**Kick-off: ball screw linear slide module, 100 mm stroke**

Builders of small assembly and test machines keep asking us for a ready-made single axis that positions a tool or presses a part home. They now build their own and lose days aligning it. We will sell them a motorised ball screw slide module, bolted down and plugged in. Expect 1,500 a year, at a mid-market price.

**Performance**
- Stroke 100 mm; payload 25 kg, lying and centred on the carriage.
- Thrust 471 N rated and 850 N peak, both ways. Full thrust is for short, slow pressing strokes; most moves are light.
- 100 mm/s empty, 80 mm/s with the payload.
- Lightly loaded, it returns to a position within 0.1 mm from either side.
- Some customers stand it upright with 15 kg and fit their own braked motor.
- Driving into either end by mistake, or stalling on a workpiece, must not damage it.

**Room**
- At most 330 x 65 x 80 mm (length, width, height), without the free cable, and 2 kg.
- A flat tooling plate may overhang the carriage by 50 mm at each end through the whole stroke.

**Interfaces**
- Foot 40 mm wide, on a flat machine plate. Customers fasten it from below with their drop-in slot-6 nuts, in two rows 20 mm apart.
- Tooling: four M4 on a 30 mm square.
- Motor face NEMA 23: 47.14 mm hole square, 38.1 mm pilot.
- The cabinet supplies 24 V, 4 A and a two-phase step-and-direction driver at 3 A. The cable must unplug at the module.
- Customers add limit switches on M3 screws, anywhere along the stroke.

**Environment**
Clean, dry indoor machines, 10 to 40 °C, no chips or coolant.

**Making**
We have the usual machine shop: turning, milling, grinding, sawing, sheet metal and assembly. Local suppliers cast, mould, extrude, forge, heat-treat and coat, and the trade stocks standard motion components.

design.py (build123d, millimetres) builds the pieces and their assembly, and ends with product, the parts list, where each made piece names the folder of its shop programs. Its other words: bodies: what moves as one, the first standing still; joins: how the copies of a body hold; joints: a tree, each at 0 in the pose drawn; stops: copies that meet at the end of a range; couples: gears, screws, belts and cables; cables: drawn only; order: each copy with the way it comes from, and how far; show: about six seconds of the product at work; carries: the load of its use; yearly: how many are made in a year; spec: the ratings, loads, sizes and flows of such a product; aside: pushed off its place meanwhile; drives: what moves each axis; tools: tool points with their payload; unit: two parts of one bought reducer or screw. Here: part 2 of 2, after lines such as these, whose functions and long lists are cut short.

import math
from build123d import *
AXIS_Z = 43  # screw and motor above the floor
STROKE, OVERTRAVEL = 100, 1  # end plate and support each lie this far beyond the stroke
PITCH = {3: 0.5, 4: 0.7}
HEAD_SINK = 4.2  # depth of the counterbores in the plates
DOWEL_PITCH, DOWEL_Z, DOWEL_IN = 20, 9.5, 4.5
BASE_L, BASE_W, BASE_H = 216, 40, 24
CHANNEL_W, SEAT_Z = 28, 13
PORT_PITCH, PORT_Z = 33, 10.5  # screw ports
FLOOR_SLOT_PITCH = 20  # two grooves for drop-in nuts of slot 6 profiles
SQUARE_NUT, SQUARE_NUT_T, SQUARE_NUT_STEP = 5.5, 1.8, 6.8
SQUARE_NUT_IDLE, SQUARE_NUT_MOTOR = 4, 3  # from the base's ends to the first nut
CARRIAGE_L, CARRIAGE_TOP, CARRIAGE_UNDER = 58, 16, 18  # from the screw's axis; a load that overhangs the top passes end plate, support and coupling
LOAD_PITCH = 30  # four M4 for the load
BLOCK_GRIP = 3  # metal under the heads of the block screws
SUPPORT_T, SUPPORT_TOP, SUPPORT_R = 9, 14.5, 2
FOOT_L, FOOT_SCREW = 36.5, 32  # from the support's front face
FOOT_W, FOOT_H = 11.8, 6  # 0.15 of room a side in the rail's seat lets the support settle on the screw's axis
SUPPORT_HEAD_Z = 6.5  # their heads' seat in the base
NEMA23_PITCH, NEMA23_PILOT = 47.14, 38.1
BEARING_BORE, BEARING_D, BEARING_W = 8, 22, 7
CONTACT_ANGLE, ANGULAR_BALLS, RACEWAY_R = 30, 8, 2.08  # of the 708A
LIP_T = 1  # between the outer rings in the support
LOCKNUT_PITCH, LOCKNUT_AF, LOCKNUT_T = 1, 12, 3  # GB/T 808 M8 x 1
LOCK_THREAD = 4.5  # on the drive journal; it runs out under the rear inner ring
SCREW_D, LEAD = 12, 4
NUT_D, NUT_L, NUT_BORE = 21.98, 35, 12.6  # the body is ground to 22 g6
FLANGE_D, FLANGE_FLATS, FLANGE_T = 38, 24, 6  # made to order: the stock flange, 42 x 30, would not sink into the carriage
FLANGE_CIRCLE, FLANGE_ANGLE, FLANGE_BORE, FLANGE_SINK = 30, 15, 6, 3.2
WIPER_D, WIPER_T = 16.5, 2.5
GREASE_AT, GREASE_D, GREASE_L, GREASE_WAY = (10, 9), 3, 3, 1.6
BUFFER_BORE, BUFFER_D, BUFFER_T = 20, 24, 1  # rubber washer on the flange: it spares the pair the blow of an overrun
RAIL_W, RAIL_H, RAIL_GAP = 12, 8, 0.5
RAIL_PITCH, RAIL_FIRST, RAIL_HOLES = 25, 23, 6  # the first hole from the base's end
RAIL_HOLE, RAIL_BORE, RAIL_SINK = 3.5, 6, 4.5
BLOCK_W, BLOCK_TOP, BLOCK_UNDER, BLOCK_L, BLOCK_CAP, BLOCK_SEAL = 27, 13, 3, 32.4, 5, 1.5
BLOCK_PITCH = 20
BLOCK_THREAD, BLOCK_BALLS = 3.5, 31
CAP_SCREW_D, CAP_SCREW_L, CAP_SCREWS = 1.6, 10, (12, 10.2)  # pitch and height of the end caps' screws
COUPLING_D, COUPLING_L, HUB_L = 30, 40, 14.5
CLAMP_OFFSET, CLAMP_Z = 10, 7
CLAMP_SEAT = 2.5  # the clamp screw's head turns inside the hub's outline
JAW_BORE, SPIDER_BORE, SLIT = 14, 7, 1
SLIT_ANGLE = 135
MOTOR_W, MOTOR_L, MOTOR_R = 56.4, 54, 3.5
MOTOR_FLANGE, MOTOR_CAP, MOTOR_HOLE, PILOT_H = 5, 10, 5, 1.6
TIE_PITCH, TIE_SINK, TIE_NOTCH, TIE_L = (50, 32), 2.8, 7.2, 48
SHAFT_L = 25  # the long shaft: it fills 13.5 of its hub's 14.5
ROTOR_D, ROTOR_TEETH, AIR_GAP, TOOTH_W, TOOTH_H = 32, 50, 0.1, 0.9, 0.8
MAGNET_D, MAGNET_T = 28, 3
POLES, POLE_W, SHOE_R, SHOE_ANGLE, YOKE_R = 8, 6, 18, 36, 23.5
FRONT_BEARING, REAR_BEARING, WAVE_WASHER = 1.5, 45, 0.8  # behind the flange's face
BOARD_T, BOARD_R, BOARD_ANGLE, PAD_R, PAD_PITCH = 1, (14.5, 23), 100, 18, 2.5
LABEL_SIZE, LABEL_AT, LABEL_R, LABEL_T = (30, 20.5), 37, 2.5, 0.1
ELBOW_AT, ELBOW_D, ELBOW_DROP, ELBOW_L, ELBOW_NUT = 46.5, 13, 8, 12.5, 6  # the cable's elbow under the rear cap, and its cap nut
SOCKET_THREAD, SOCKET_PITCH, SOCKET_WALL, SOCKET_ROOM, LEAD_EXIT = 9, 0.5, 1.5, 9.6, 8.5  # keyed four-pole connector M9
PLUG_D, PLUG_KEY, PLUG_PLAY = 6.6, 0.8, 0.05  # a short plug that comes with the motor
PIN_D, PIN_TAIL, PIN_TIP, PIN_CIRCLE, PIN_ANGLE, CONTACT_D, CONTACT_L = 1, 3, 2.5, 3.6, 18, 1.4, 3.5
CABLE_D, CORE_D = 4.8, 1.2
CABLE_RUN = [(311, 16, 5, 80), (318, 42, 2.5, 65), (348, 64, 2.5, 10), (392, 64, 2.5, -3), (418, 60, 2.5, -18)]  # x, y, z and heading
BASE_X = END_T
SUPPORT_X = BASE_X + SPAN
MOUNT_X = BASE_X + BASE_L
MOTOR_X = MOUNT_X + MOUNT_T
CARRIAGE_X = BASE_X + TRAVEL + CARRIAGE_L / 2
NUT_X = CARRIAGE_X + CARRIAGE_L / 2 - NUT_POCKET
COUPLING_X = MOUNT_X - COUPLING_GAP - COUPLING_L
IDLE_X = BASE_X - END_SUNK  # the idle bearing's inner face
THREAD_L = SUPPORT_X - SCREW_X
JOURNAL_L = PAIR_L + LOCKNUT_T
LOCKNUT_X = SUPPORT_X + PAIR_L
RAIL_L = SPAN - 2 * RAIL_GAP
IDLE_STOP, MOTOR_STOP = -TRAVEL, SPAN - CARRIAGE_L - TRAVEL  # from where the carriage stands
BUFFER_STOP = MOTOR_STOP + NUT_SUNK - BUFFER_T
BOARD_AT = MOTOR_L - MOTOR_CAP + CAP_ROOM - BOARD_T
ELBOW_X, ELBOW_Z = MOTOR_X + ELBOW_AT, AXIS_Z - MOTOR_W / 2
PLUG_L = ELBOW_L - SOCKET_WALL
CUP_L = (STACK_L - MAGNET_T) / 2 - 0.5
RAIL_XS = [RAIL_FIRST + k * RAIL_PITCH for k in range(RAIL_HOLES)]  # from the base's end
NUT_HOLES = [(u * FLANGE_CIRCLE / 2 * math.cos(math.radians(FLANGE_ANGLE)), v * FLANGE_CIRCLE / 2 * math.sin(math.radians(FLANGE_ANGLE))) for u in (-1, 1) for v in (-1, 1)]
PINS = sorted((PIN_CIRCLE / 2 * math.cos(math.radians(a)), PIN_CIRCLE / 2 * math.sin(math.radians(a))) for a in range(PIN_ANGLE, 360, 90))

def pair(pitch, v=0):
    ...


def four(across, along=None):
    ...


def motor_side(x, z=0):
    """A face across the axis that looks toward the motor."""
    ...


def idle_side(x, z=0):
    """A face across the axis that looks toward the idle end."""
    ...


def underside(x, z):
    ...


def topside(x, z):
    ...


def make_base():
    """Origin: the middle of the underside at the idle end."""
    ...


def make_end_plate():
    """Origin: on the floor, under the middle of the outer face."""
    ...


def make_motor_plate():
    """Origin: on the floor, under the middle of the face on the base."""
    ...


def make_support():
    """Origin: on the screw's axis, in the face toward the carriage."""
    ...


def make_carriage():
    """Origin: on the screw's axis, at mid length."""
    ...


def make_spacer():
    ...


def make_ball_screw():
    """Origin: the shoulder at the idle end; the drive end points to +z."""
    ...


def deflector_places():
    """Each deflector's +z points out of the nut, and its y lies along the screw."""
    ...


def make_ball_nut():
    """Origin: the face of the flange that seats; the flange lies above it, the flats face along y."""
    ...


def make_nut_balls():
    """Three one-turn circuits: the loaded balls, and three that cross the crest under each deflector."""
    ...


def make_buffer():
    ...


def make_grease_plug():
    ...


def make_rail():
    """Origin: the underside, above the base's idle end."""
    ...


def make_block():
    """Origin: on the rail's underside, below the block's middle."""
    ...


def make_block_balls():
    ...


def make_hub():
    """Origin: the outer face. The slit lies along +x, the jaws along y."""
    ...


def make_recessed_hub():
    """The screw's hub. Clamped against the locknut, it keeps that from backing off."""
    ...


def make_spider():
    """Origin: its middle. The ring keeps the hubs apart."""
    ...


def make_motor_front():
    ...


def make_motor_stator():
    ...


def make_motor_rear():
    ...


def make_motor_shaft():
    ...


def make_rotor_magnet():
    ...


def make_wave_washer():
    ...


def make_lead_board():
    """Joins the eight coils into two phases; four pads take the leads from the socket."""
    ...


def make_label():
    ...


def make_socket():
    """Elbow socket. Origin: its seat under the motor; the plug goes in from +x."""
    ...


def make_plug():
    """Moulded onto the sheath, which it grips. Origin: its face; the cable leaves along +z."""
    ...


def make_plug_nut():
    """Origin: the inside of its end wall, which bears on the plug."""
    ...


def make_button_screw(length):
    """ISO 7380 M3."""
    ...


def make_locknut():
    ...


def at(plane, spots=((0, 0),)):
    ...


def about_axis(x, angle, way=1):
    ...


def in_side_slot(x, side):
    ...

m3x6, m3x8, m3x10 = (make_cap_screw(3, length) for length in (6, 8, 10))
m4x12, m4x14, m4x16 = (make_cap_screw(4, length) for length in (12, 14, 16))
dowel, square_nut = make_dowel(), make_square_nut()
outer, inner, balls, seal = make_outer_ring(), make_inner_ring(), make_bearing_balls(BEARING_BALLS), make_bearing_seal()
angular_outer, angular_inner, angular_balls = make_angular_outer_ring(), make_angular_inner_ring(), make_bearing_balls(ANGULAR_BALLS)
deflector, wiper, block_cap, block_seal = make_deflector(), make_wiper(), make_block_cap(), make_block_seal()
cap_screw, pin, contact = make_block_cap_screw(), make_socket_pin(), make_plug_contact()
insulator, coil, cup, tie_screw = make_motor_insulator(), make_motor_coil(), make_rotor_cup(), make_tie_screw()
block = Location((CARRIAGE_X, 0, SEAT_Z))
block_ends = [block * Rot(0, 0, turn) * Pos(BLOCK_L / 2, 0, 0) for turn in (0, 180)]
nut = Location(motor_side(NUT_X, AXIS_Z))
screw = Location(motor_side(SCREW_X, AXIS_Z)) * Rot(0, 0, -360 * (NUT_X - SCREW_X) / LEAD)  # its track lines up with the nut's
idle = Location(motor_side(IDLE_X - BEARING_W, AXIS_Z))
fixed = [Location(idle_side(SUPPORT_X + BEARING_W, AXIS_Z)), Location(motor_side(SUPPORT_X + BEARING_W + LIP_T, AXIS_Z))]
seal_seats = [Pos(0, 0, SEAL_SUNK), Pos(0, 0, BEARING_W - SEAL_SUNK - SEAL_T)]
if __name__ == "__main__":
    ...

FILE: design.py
    hubs = [about_axis(COUPLING_X, SLIT_ANGLE), about_axis(COUPLING_X + COUPLING_L, SLIT_ANGLE + 90, -1)]
    motor = Location(idle_side(MOTOR_X, AXIS_Z))
    stack = motor * Pos(0, 0, -MOTOR_L / 2)
    motor_bearings = [motor * Pos(0, 0, -z - BEARING_W) for z in (FRONT_BEARING, REAR_BEARING)]
    plug = Location(motor_side(ELBOW_X, ELBOW_Z - ELBOW_DROP))
    idle_nuts = [BASE_X + SQUARE_NUT_IDLE + k * SQUARE_NUT_STEP for k in range(4)]

    assembly = Compound(children=[
        Location((BASE_X, 0, 0)) * make_base(),  # Base-1
        Location((0, 0, 0)) * make_end_plate(),  # End plate-1
        Location((MOUNT_X, 0, 0)) * make_motor_plate(),  # Motor plate-1
        Location((SUPPORT_X, 0, AXIS_Z)) * make_support(),  # Bearing support-1
        Location((CARRIAGE_X, 0, AXIS_Z)) * make_carriage(),  # Carriage-1
        Location(motor_side(SUPPORT_X + BEARING_W, AXIS_Z)) * make_spacer(),  # Spacer-1
        Location((BASE_X, 0, SEAT_Z)) * make_rail(),  # Rail-1
        block * make_block(),  # Guide block-1
        block * make_block_balls(),  # Guide balls-1
        *[place * block_cap for place in block_ends],  # Guide end cap
        *[place * Pos(BLOCK_CAP, 0, 0) * block_seal for place in block_ends],  # Guide seal
        *[end * place * cap_screw for end in block_ends for place in at(motor_side(BLOCK_CAP + BLOCK_SEAL), pair(*CAP_SCREWS))],  # Guide cap screw
        screw * make_ball_screw(),  # Ball screw-1
        nut * make_ball_nut(),  # Ball nut-1
        nut * make_nut_balls(),  # Nut balls-1
        *[nut * place * deflector for place in deflector_places()],  # Deflector
        *[nut * Pos(0, 0, z) * wiper for z in (FLANGE_T - NUT_L, FLANGE_T - WIPER_T)],  # Wiper
        nut * Pos(*GREASE_AT, FLANGE_T) * make_grease_plug(),  # Grease plug-1
        nut * Pos(0, 0, FLANGE_T) * make_buffer(),  # Buffer-1
        idle * outer,  # Idle bearing outer ring-1
        idle * inner,  # Idle bearing inner ring-1
        idle * balls,  # Idle bearing balls-1
        *[idle * seat * seal for seat in seal_seats],  # Idle bearing seal
        *[place * angular_outer for place in fixed],  # Fixed bearing outer ring
        *[place * angular_inner for place in fixed],  # Fixed bearing inner ring
        *[place * angular_balls for place in fixed],  # Fixed bearing balls
        *[place * seat * seal for place in fixed for seat in seal_seats],  # Fixed bearing seal
        Location(motor_side(LOCKNUT_X, AXIS_Z)) * make_locknut(),  # Locknut-1
        hubs[0] * make_recessed_hub(),  # Recessed hub-1
        hubs[1] * make_hub(),  # Coupling hub-1
        about_axis(COUPLING_X + COUPLING_L / 2, SLIT_ANGLE + 45) * make_spider(),  # Coupling spider-1
        *[place * Location((CLAMP_OFFSET, CLAMP_SEAT, CLAMP_Z), (-90, 0, 0)) * m4x12 for place in hubs],  # Clamp screw
        motor * make_motor_front(),  # Motor front cap-1
        motor * make_motor_stator(),  # Motor stator-1
        motor * make_motor_rear(),  # Motor rear cap-1
        *[stack * Rot(turn, 0, 0) * insulator for turn in (0, 180)],  # Motor insulator
        *[stack * Rot(0, 0, k * 360 / POLES) * coil for k in range(POLES)],  # Motor coil
        motor * make_motor_shaft(),  # Motor shaft-1
        stack * Pos(0, 0, MAGNET_T / 2) * cup,  # Motor rotor cup-1
        stack * Location((0, 0, -MAGNET_T / 2 - CUP_L), (0, 0, 180 / ROTOR_TEETH)) * cup,  # Motor rotor cup-2
        stack * Pos(0, 0, -MAGNET_T / 2) * make_rotor_magnet(),  # Motor magnet-1
        *[place * outer for place in motor_bearings],  # Motor bearing outer ring
        *[place * inner for place in motor_bearings],  # Motor bearing inner ring
        *[place * balls for place in motor_bearings],  # Motor bearing balls
        motor_bearings[1] * Pos(0, 0, -WAVE_WASHER) * make_wave_washer(),  # Motor wave washer-1
        motor * Pos(0, 0, -BOARD_AT) * make_lead_board(),  # Motor lead board-1
        *[motor * Pos(x, y, -TIE_SINK) * tie_screw for x, y in four(*TIE_PITCH)],  # Motor tie screw
        Location(topside(MOTOR_X + LABEL_AT, AXIS_Z + MOTOR_W / 2)) * make_label(),  # Motor label-1
        Location((ELBOW_X, 0, ELBOW_Z)) * make_socket(),  # Motor socket-1
        *[plug * Pos(u, v) * pin for u, v in PINS],  # Motor socket pin
        plug * make_plug(),  # Plug-1
        *[plug * Pos(u, v) * contact for u, v in PINS],  # Plug contact
        plug * Pos(0, 0, PLUG_L) * make_plug_nut(),  # Plug nut-1
        *[place * m4x16 for place in at(idle_side(HEAD_SINK, PORT_Z), pair(PORT_PITCH))],  # Frame screw
        *[place * m4x16 for place in at(motor_side(MOTOR_X - HEAD_SINK, PORT_Z), pair(PORT_PITCH))],  # Frame screw
        *[place * m4x16 for place in at(underside(SUPPORT_X + SUPPORT_T / 2, SUPPORT_HEAD_Z), pair(FLOOR_SLOT_PITCH))],  # Frame screw
        *[Location((BASE_X + x, 0, SEAT_Z + RAIL_H - RAIL_SINK)) * m3x10 for x in RAIL_XS],  # Rail screw
        Location((SUPPORT_X + FOOT_SCREW, 0, SEAT_Z + FOOT_H)) * make_button_screw(12),  # Foot screw-1
        *[place * m3x6 for place in at(topside(CARRIAGE_X, SEAT_Z + BLOCK_TOP + BLOCK_GRIP), four(BLOCK_PITCH))],  # Block screw
        *[place * m3x8 for place in at(motor_side(NUT_X + FLANGE_T - FLANGE_SINK, AXIS_Z), NUT_HOLES)],  # Nut screw
        *[place * m4x14 for place in at(motor_side(MOTOR_X + MOTOR_FLANGE, AXIS_Z), four(NEMA23_PITCH))],  # Motor screw
        *[place * dowel for place in at(idle_side(BASE_X + DOWEL_IN, DOWEL_Z), pair(DOWEL_PITCH))],  # Dowel
        *[place * dowel for place in at(motor_side(MOUNT_X - DOWEL_IN, DOWEL_Z), pair(DOWEL_PITCH))],  # Dowel
        *[in_side_slot(x, -1) * square_nut for x in (*idle_nuts[:3], MOUNT_X - SQUARE_NUT_MOTOR)],  # Square nut
        *[in_side_slot(x, 1) * square_nut for x in idle_nuts],  # Square nut
    ])


def copies(name, last=1, first=1):
    return [f"{name}-{k}" for k in range(first, last + 1)]


def made(folder, material, finish):
    return {"folder": folder, "material": material, "finish": finish}


def bought(unit, material, finish, grams, **more):
    return {"bought": unit, "material": material, "finish": finish, "grams": grams, **more}


def thread(d, pitch, start, end, male=False):
    return {"male": male, "d": d, "pitch": pitch, "from": list(start), "to": list(end)}


BLACK = "#26262b anodised aluminium"
BALL_SCREW = f"ball screw and nut {SCREW_D} x {LEAD}, C7, thread {THREAD_L:g} long, slim flange and ends machined to order, 4.4 kN"
GUIDE = f"profile rail and carriage miniature 12, long, {RAIL_L:g} long, 3.72 kN"
SCREW_BEARING = f"sealed angular contact ball bearing 708A-2RS, 8 x 22 x 7, {CONTACT_ANGLE} deg"
IDLE_BEARING = "sealed deep groove ball bearing 608-2RS, 8 x 22 x 7"
COUPLING = "jaw coupling D30 L40, clamp hubs, bores 6.35, one counterbored to order, 7.5 N m"
MOTOR = f"NEMA 23 stepper motor, 56.4 x 54, D shaft 6.35 x {SHAFT_L}, 1.8 deg, 24 V 3 A, 0.9 N m"
LEAD_SET = "cable 4 x 22 AWG with moulded keyed plug M9, 4 poles, 3 A"

GUIDE_PARTS = ["Guide block-1", "Guide balls-1", *copies("Guide end cap", 2), *copies("Guide seal", 2), *copies("Guide cap screw", 4)]
NUT_PARTS = ["Ball nut-1", "Nut balls-1", *copies("Deflector", 3), *copies("Wiper", 2), "Grease plug-1"]
COUPLING_PARTS = ["Recessed hub-1", "Coupling hub-1", "Coupling spider-1", *copies("Clamp screw", 2)]
ROTOR_PARTS = ["Motor shaft-1", *copies("Motor rotor cup", 2), "Motor magnet-1", *copies("Motor bearing inner ring", 2)]
STATOR_PARTS = ["Motor front cap-1", "Motor stator-1", "Motor rear cap-1", *copies("Motor insulator", 2), *copies("Motor coil", POLES),
                *copies("Motor bearing outer ring", 2), *copies("Motor bearing balls", 2), "Motor wave washer-1", "Motor lead board-1",
                *copies("Motor tie screw", 4), "Motor label-1", "Motor socket-1", *copies("Motor socket pin", 4)]
PLUG_PARTS = ["Plug-1", *copies("Plug contact", 4), "Plug nut-1"]
CARRIAGE_PARTS = ["Carriage-1", *GUIDE_PARTS, *NUT_PARTS, "Buffer-1", *copies("Block screw", 4), *copies("Nut screw", 4)]


def bearing_parts(name, k=1):
    return [f"{name} outer ring-{k}", f"{name} inner ring-{k}", f"{name} balls-{k}", *copies(f"{name} seal", 2 * k, 2 * k - 1)]


CLAMP_THREAD = thread(4, PITCH[4], (CLAMP_OFFSET, -SLIT / 2, CLAMP_Z), (CLAMP_OFFSET, -CLAMP_OFFSET, CLAMP_Z))
SHEATH_X, SHEATH_Z = ELBOW_X + PLUG_L - CABLE_D, ELBOW_Z - ELBOW_DROP
CORE_COLOURS = ("red", "green", "yellow", "blue")
TO_MOTOR, TO_IDLE, ABOVE, BELOW = [1, 0, 0], [-1, 0, 0], [0, 0, 1], [0, 0, -1]


def wire(pole, *points):
    return {"d": CORE_D, "finish": f"{CORE_COLOURS[pole]} plastic", "through": [["frame", list(point), way] for point, way in points]}


def core(pole):
    """One of the cable's four cores, from the end of the sheath to its contact in the plug."""
    u, v = PINS[pole]
    return wire(pole, ((SHEATH_X, 0.8 * u, SHEATH_Z + 0.8 * v), TO_IDLE), ((ELBOW_X + CONTACT_L, u, SHEATH_Z + v), TO_IDLE))


def motor_lead(pole):
    """From the tail of a pin, up through the notch in the rear cap, to its pad on the lead board."""
    u, v = PINS[pole]
    tail, board = ELBOW_X - PIN_TAIL + CORE_D / 2, MOTOR_X + BOARD_AT - CORE_D / 2
    return wire(pole, ((tail, u, SHEATH_Z + v), ABOVE), ((tail, u, SHEATH_Z + PLUG_D / 2), ABOVE),
                ((board - CORE_D / 2, 1.5 * u, ELBOW_Z + PIN_TAIL), ABOVE), ((board, (pole - 1.5) * PAD_PITCH, AXIS_Z - PAD_R), ABOVE))


product = {
    "name": "Ball screw linear slide module, 100 mm stroke",
    "yearly": 1500,
    "pieces": {
        "Base": made("base", "aluminium 6063-T6", "aluminium"),
        "End plate": made("end_plate", "aluminium 6061-T6", BLACK),
        "Motor plate": made("motor_plate", "aluminium 6061-T6", BLACK),
        "Bearing support": made("support", "aluminium 6061-T6", BLACK),
        "Carriage": made("carriage", "aluminium 6061-T6", BLACK),
        "Spacer": made("spacer", "free-cutting steel 11SMnPb30", "blackened steel"),
        "Rail": bought(GUIDE, "hardened shaft steel", "ground steel", 103),
        "Guide block": bought(GUIDE, "case-hardened alloy steel", "ground steel", 46, threads=[thread(3, PITCH[3], (x, y, BLOCK_TOP), (x, y, BLOCK_TOP - BLOCK_THREAD)) for x, y in four(BLOCK_PITCH)]
                              + [thread(CAP_SCREW_D, 0.35, (way * BLOCK_L / 2, y, z), (way * (BLOCK_L - CAP_SCREW_L) / 2, y, z)) for way in (-1, 1) for y, z in pair(*CAP_SCREWS)]),
        "Guide cap screw": bought(GUIDE, "steel", "bright steel", 0.2, threads=[thread(CAP_SCREW_D, 0.35, (0, 0, 0), (0, 0, -CAP_SCREW_L), male=True)]),
        "Guide balls": bought(GUIDE, "bearing steel", "bright steel", 3.5),
        "Guide end cap": bought(GUIDE, "acetal (POM)", "#1f6b45 plastic", 1.2),
        "Guide seal": bought(GUIDE, "rubber NBR", "black rubber", 0.3),
        "Ball screw": bought(BALL_SCREW, "hardened shaft steel", "bright steel", 130,
                             threads=[thread(BEARING_BORE, LOCKNUT_PITCH, (0, 0, THREAD_L + JOURNAL_L - LOCK_THREAD), (0, 0, THREAD_L + JOURNAL_L), male=True)]),
        "Ball nut": bought(BALL_SCREW, "case-hardened alloy steel", "grey steel", 72, threads=[thread(GREASE_D, PITCH[3], (*GREASE_AT, FLANGE_T), (*GREASE_AT, FLANGE_T - GREASE_L))]),
        "Nut balls": bought(BALL_SCREW, "bearing steel", "bright steel", 2.7),
        "Deflector": bought(BALL_SCREW, "PA6-GF30", "orange plastic", 0.2),
        "Wiper": bought(BALL_SCREW, "acetal (POM)", "black plastic", 0.35),
        "Grease plug": bought(BALL_SCREW, "brass", "brass", 0.15, threads=[thread(GREASE_D, PITCH[3], (0, 0, 0), (0, 0, -GREASE_L), male=True)]),
        "Buffer": bought(f"self-adhesive flat washer {BUFFER_BORE} x {BUFFER_D} x {BUFFER_T}, NBR 80 Shore A", "rubber NBR", "black rubber", 0.2),
        "Idle bearing outer ring": bought(IDLE_BEARING, "bearing steel", "bright steel", 6),
        "Idle bearing inner ring": bought(IDLE_BEARING, "bearing steel", "bright steel", 3.3),
        "Idle bearing balls": bought(IDLE_BEARING, "bearing steel", "bright steel", 2),
        "Idle bearing seal": bought(IDLE_BEARING, "rubber NBR", "#6e3222 rubber", 0.25),
        "Fixed bearing outer ring": bought(SCREW_BEARING, "bearing steel", "bright steel", 6),
        "Fixed bearing inner ring": bought(SCREW_BEARING, "bearing steel", "bright steel", 3.3),
        "Fixed bearing balls": bought(SCREW_BEARING, "bearing steel", "bright steel", 2),
        "Fixed bearing seal": bought(SCREW_BEARING, "rubber NBR", "#6e3222 rubber", 0.25),
        "Locknut": bought(f"thin hexagon nut GB/T 808 M8x1, {LOCKNUT_AF} across flats, {LOCKNUT_T} high", "steel", "blackened steel", 1.7,
                          threads=[thread(BEARING_BORE, LOCKNUT_PITCH, (0, 0, 0), (0, 0, LOCKNUT_T))]),
        "Recessed hub": bought(COUPLING, "aluminium", "aluminium", 26, threads=[CLAMP_THREAD]),
        "Coupling hub": bought(COUPLING, "aluminium", "aluminium", 28, threads=[CLAMP_THREAD]),
        "Coupling spider": bought(COUPLING, "TPU", "#ff7a33 plastic", 5),
        "Clamp screw": bought(COUPLING, "steel", "blackened steel", 2.2, threads=[thread(4, PITCH[4], (0, 0, 0), (0, 0, -12), male=True)]),
        "Motor front cap": bought(MOTOR, "die-cast aluminium", "black paint", 55),
        "Motor stator": bought(MOTOR, "laminated steel", "black paint", 340),
        "Motor rear cap": bought(MOTOR, "die-cast aluminium", "black paint", 42),
        "Motor insulator": bought(MOTOR, "PA6", "white plastic", 3),
        "Motor coil": bought(MOTOR, "copper wire", "copper", 6),
        "Motor shaft": bought(MOTOR, "stainless steel 303", "ground steel", 26),
        "Motor rotor cup": bought(MOTOR, "laminated steel", "grey steel", 82),
        "Motor magnet": bought(MOTOR, "neodymium magnet", "nickel", 13),
        "Motor bearing outer ring": bought(MOTOR, "bearing steel", "bright steel", 6),
        "Motor bearing inner ring": bought(MOTOR, "bearing steel", "bright steel", 3.3),
        "Motor bearing balls": bought(MOTOR, "bearing steel", "bright steel", 2),
        "Motor wave washer": bought(MOTOR, "spring steel", "blackened steel", 0.3),
        "Motor lead board": bought(MOTOR, "FR4", "green plastic", 0.6),
        "Motor tie screw": bought(MOTOR, "steel", "zinc steel", 3),
        "Motor label": bought(MOTOR, "PET", "white plastic", 0.1),
        "Motor socket": bought(MOTOR, "PA6", "black plastic", 1.5, threads=[thread(SOCKET_THREAD, SOCKET_PITCH, (PLUG_L, 0, -ELBOW_DROP), (ELBOW_L - ELBOW_NUT, 0, -ELBOW_DROP), male=True)]),
        "Motor socket pin": bought(MOTOR, "brass", "brass", 0.04),
        "Plug": bought(LEAD_SET, "TPU", "black plastic", 0.3),
        "Plug contact": bought(LEAD_SET, "phosphor bronze", "brass", 0.03),
        "Plug nut": bought(LEAD_SET, "PA6", "black plastic", 0.4, threads=[thread(SOCKET_THREAD, SOCKET_PITCH, (0, 0, SOCKET_WALL - ELBOW_NUT), (0, 0, 0))]),
        "Frame screw": {"bought": "ISO4762 M4x16", "finish": "blackened steel"},
        "Rail screw": {"bought": "ISO4762 M3x10", "finish": "blackened steel"},
        "Foot screw": {"bought": "ISO7380 M3x12", "finish": "blackened steel"},
        "Block screw": {"bought": "ISO4762 M3x6", "finish": "blackened steel"},
        "Nut screw": {"bought": "ISO4762 M3x8", "finish": "blackened steel"},
        "Motor screw": {"bought": "ISO4762 M4x14", "finish": "blackened steel"},
        "Dowel": {"bought": "ISO2338 3x8"},
        "Square nut": bought("square nut DIN 562 M3", "steel", "zinc steel", 0.33),
    },
    "bodies": {
        "frame": ["Base-1"],
        "carriage": CARRIAGE_PARTS,
        "screw": ["Ball screw-1", "Idle bearing inner ring-1", *copies("Fixed bearing inner ring", 2), "Spacer-1", "Locknut-1", *COUPLING_PARTS, *ROTOR_PARTS],
    },
    "joins": [
        *[[pin, "Base-1", "press"] for pin in copies("Dowel", 4)],
        ["Idle bearing outer ring-1", "End plate-1", "press"],
        ["Fixed bearing outer ring-1", "Bearing support-1", "press"],
        ["Fixed bearing outer ring-2", "Bearing support-1", "glue"],  # retaining compound against creep; the lip takes the thrust
        # The spare nuts for limit switches are captive in the side slots, and free to slide along them
        *[[nut, "Base-1", "rests"] for nut in copies("Square nut", 8)],
        ["Recessed hub-1", "Ball screw-1", "clamp"],
        ["Coupling hub-1", "Motor shaft-1", "clamp"],
        ["Buffer-1", "Ball nut-1", "glue"],
    ],
    "joints": [
        {"name": "slide", "type": "slide", "on": "frame", "moves": "carriage", "at": [CARRIAGE_X, 0, SEAT_Z + BLOCK_TOP], "axis": TO_MOTOR, "range": [IDLE_STOP, BUFFER_STOP]},
        {"name": "screw", "type": "hinge", "on": "frame", "moves": "screw", "at": [SUPPORT_X + BEARING_W / 2, 0, AXIS_Z], "axis": TO_MOTOR},
    ],
    "stops": [
        {"joint": "slide", "at": IDLE_STOP, "between": ["Carriage-1", "End plate-1"]},
        {"joint": "slide", "at": BUFFER_STOP, "between": ["Buffer-1", "Bearing support-1"]},
    ],
    "couples": [{"follows": "screw", "drive": "slide", "ratio": -360 / LEAD, "between": ["Ball screw-1", "Ball nut-1"], "unit": True}],
    # At 90% efficiency 471 N takes 0.33 N m, and the peak 0.6 N m, two thirds of the holding torque.
    # The speed is that of the empty carriage; it is 80 with the payload, and full thrust is there only at low speed
    "drives": [{"joint": "slide", "by": ["Motor stator-1", "Motor rotor cup-1"], "rated": 471, "peak": 850, "speed": 100, "brake": False}],
    # The payload is for the slide lying, with its base bolted down. The screw runs back without power, so an upright axis (15 kg)
    # takes a motor with a power-off brake on the same NEMA 23 face in place of this one.
    "tools": [{"on": "Carriage-1", "at": [CARRIAGE_X, 0, AXIS_Z + CARRIAGE_TOP], "payload_kg": 25}],
    "carries": [{"on": ["Carriage-1"], "newtons": 245}],
    # Supply: one rail, 24 V 4 A, isolated from the mains and fused in the user's cabinet, whose stop button cuts it ahead of the driver.
    # Motor: two phases of 3 A from the cabinet's step-and-direction chopper driver, from its screw terminals through the 4 x 22 AWG cable
    # and the keyed plug to the lead board (A+ red, A- green, B+ yellow, B- blue). The module has no brake, encoder, sensor or fan.
    "cables": [
        {"d": CABLE_D, "finish": "black rubber", "through": [
            ["frame", [SHEATH_X, 0, SHEATH_Z], TO_MOTOR],
            ["frame", [ELBOW_X + ELBOW_L, 0, SHEATH_Z], TO_MOTOR],
            *[["frame", [x, y, z], [math.cos(math.radians(a)), math.sin(math.radians(a)), 0]] for x, y, z, a in CABLE_RUN]]},
        *[run(pole) for run in (core, motor_lead) for pole in range(len(PINS))],
    ],

    # Every fixing screw gets medium thread locker, and is tightened at its step.
    "order": [
        {"put": ["Base-1"]},
        {"put": copies("Square nut", 8), "from": TO_MOTOR, "travel": BASE_L + 10},
        {"put": copies("Dowel", 2), "from": TO_IDLE, "travel": 15},
        {"put": copies("Dowel", 4, 3), "from": TO_MOTOR, "travel": 15},
        {"put": ["Rail-1"], "from": ABOVE, "travel": 30},
        {"put": copies("Rail screw", RAIL_HOLES), "from": ABOVE, "travel": 30},
        {"group": "slide", "steps": [
            {"put": ["Carriage-1"]},
            {"put": GUIDE_PARTS, "from": BELOW, "travel": 15},
            {"put": copies("Block screw", 4), "from": ABOVE, "travel": 45}]},
        # The rail pushes the keeper out of the guide block.
        {"put": ["@slide"], "from": TO_IDLE, "travel": 210},
        {"put": ["Ball screw-1", *NUT_PARTS], "from": TO_MOTOR, "travel": 230},
        # While the flange is tightened, a narrow gauge in the rail's seat holds the drive journal central and at the height of the support's bore.
        {"put": copies("Nut screw", 4), "from": TO_MOTOR, "travel": 100},
        {"put": ["Buffer-1"], "from": TO_MOTOR, "travel": 100},
        # The carriage is pushed back to let the support in. On its return the journal draws the support across onto the screw's axis,
        # and the shoulder seats it on the ribs.
        {"group": "support", "steps": [{"put": ["Bearing support-1"]}, {"put": bearing_parts("Fixed bearing"), "from": TO_IDLE, "travel": 15}]},
        {"put": ["@support"], "from": ABOVE, "travel": 50, "aside": {copy: [-35, 0, 0] for copy in ("Ball screw-1", *CARRIAGE_PARTS)}},
        {"put": ["Foot screw-1"], "from": ABOVE, "travel": 50},
        {"put": copies("Frame screw", 6, 5), "from": BELOW, "travel": 30},
        {"put": ["Spacer-1"], "from": TO_MOTOR, "travel": 30},
        {"put": bearing_parts("Fixed bearing", 2), "from": TO_MOTOR, "travel": 30},
        # The locknut gets thread locker and 4 N m before the retaining compound sets; a collet holds the screw by its idle journal.
        {"put": ["Locknut-1"], "from": TO_MOTOR, "travel": 30},
        # The end plate centres itself on the journal with the carriage run up to it.
        {"group": "idle end", "steps": [{"put": ["End plate-1"]}, {"put": bearing_parts("Idle bearing"), "from": TO_MOTOR, "travel": 15}]},
        {"put": ["@idle end"], "from": TO_IDLE, "travel": 20},
        {"put": copies("Frame screw", 2), "from": TO_IDLE, "travel": 30},
        # The motor's hub is clamped only once the motor is on, with its screw turned to the top
        {"put": COUPLING_PARTS, "from": TO_MOTOR, "travel": 50},
        {"put": ["Motor plate-1"], "from": TO_MOTOR, "travel": 20},
        {"put": copies("Frame screw", 4, 3), "from": TO_MOTOR, "travel": 30},
        {"put": STATOR_PARTS + ROTOR_PARTS, "from": TO_MOTOR, "travel": 35},
        {"put": copies("Motor screw", 4), "from": TO_MOTOR, "travel": 70},
        {"put": PLUG_PARTS, "from": TO_MOTOR, "travel": 20},
    ],
    "show": [
        {"move": {"slide": IDLE_STOP + OVERTRAVEL}, "seconds": 1.6},
        {"move": {"slide": MOTOR_STOP - OVERTRAVEL}, "seconds": 2},
        {"move": {"slide": (IDLE_STOP + MOTOR_STOP) / 2}, "seconds": 1.2},
        {"move": {"slide": 0}, "seconds": 1.2},
    ],
    "spec": {
        "grams": 1800,
        "volts": 24,
        "mates": [["Carriage-1", f"holes {LOAD_PITCH}"], ["Carriage-1", "M4"], ["Motor plate-1", "NEMA 23"]],
        "work": [{"drive": "slide", "by": "motor", "out": "slide", "travel": STROKE, "newtons": 471, "rated": 850}],
        "loads": [{"on": "Carriage-1", "newtons": 471, "way": TO_MOTOR}, {"on": "Carriage-1", "newtons": 471, "way": TO_IDLE},
                  # a stall on full current: through either bearing of the pair into the support, and from the carriage into the end plate
                  {"on": "Bearing support-1", "newtons": 1270, "way": TO_MOTOR, "at": [SUPPORT_X + BEARING_W, 0, AXIS_Z]},
                  {"on": "Bearing support-1", "newtons": 1270, "way": TO_IDLE, "at": [SUPPORT_X + BEARING_W + LIP_T, 0, AXIS_Z]},
                  {"on": "End plate-1", "newtons": 1270, "way": TO_IDLE, "at": [IDLE_X - BEARING_W, 0, AXIS_Z]}],
    },
}
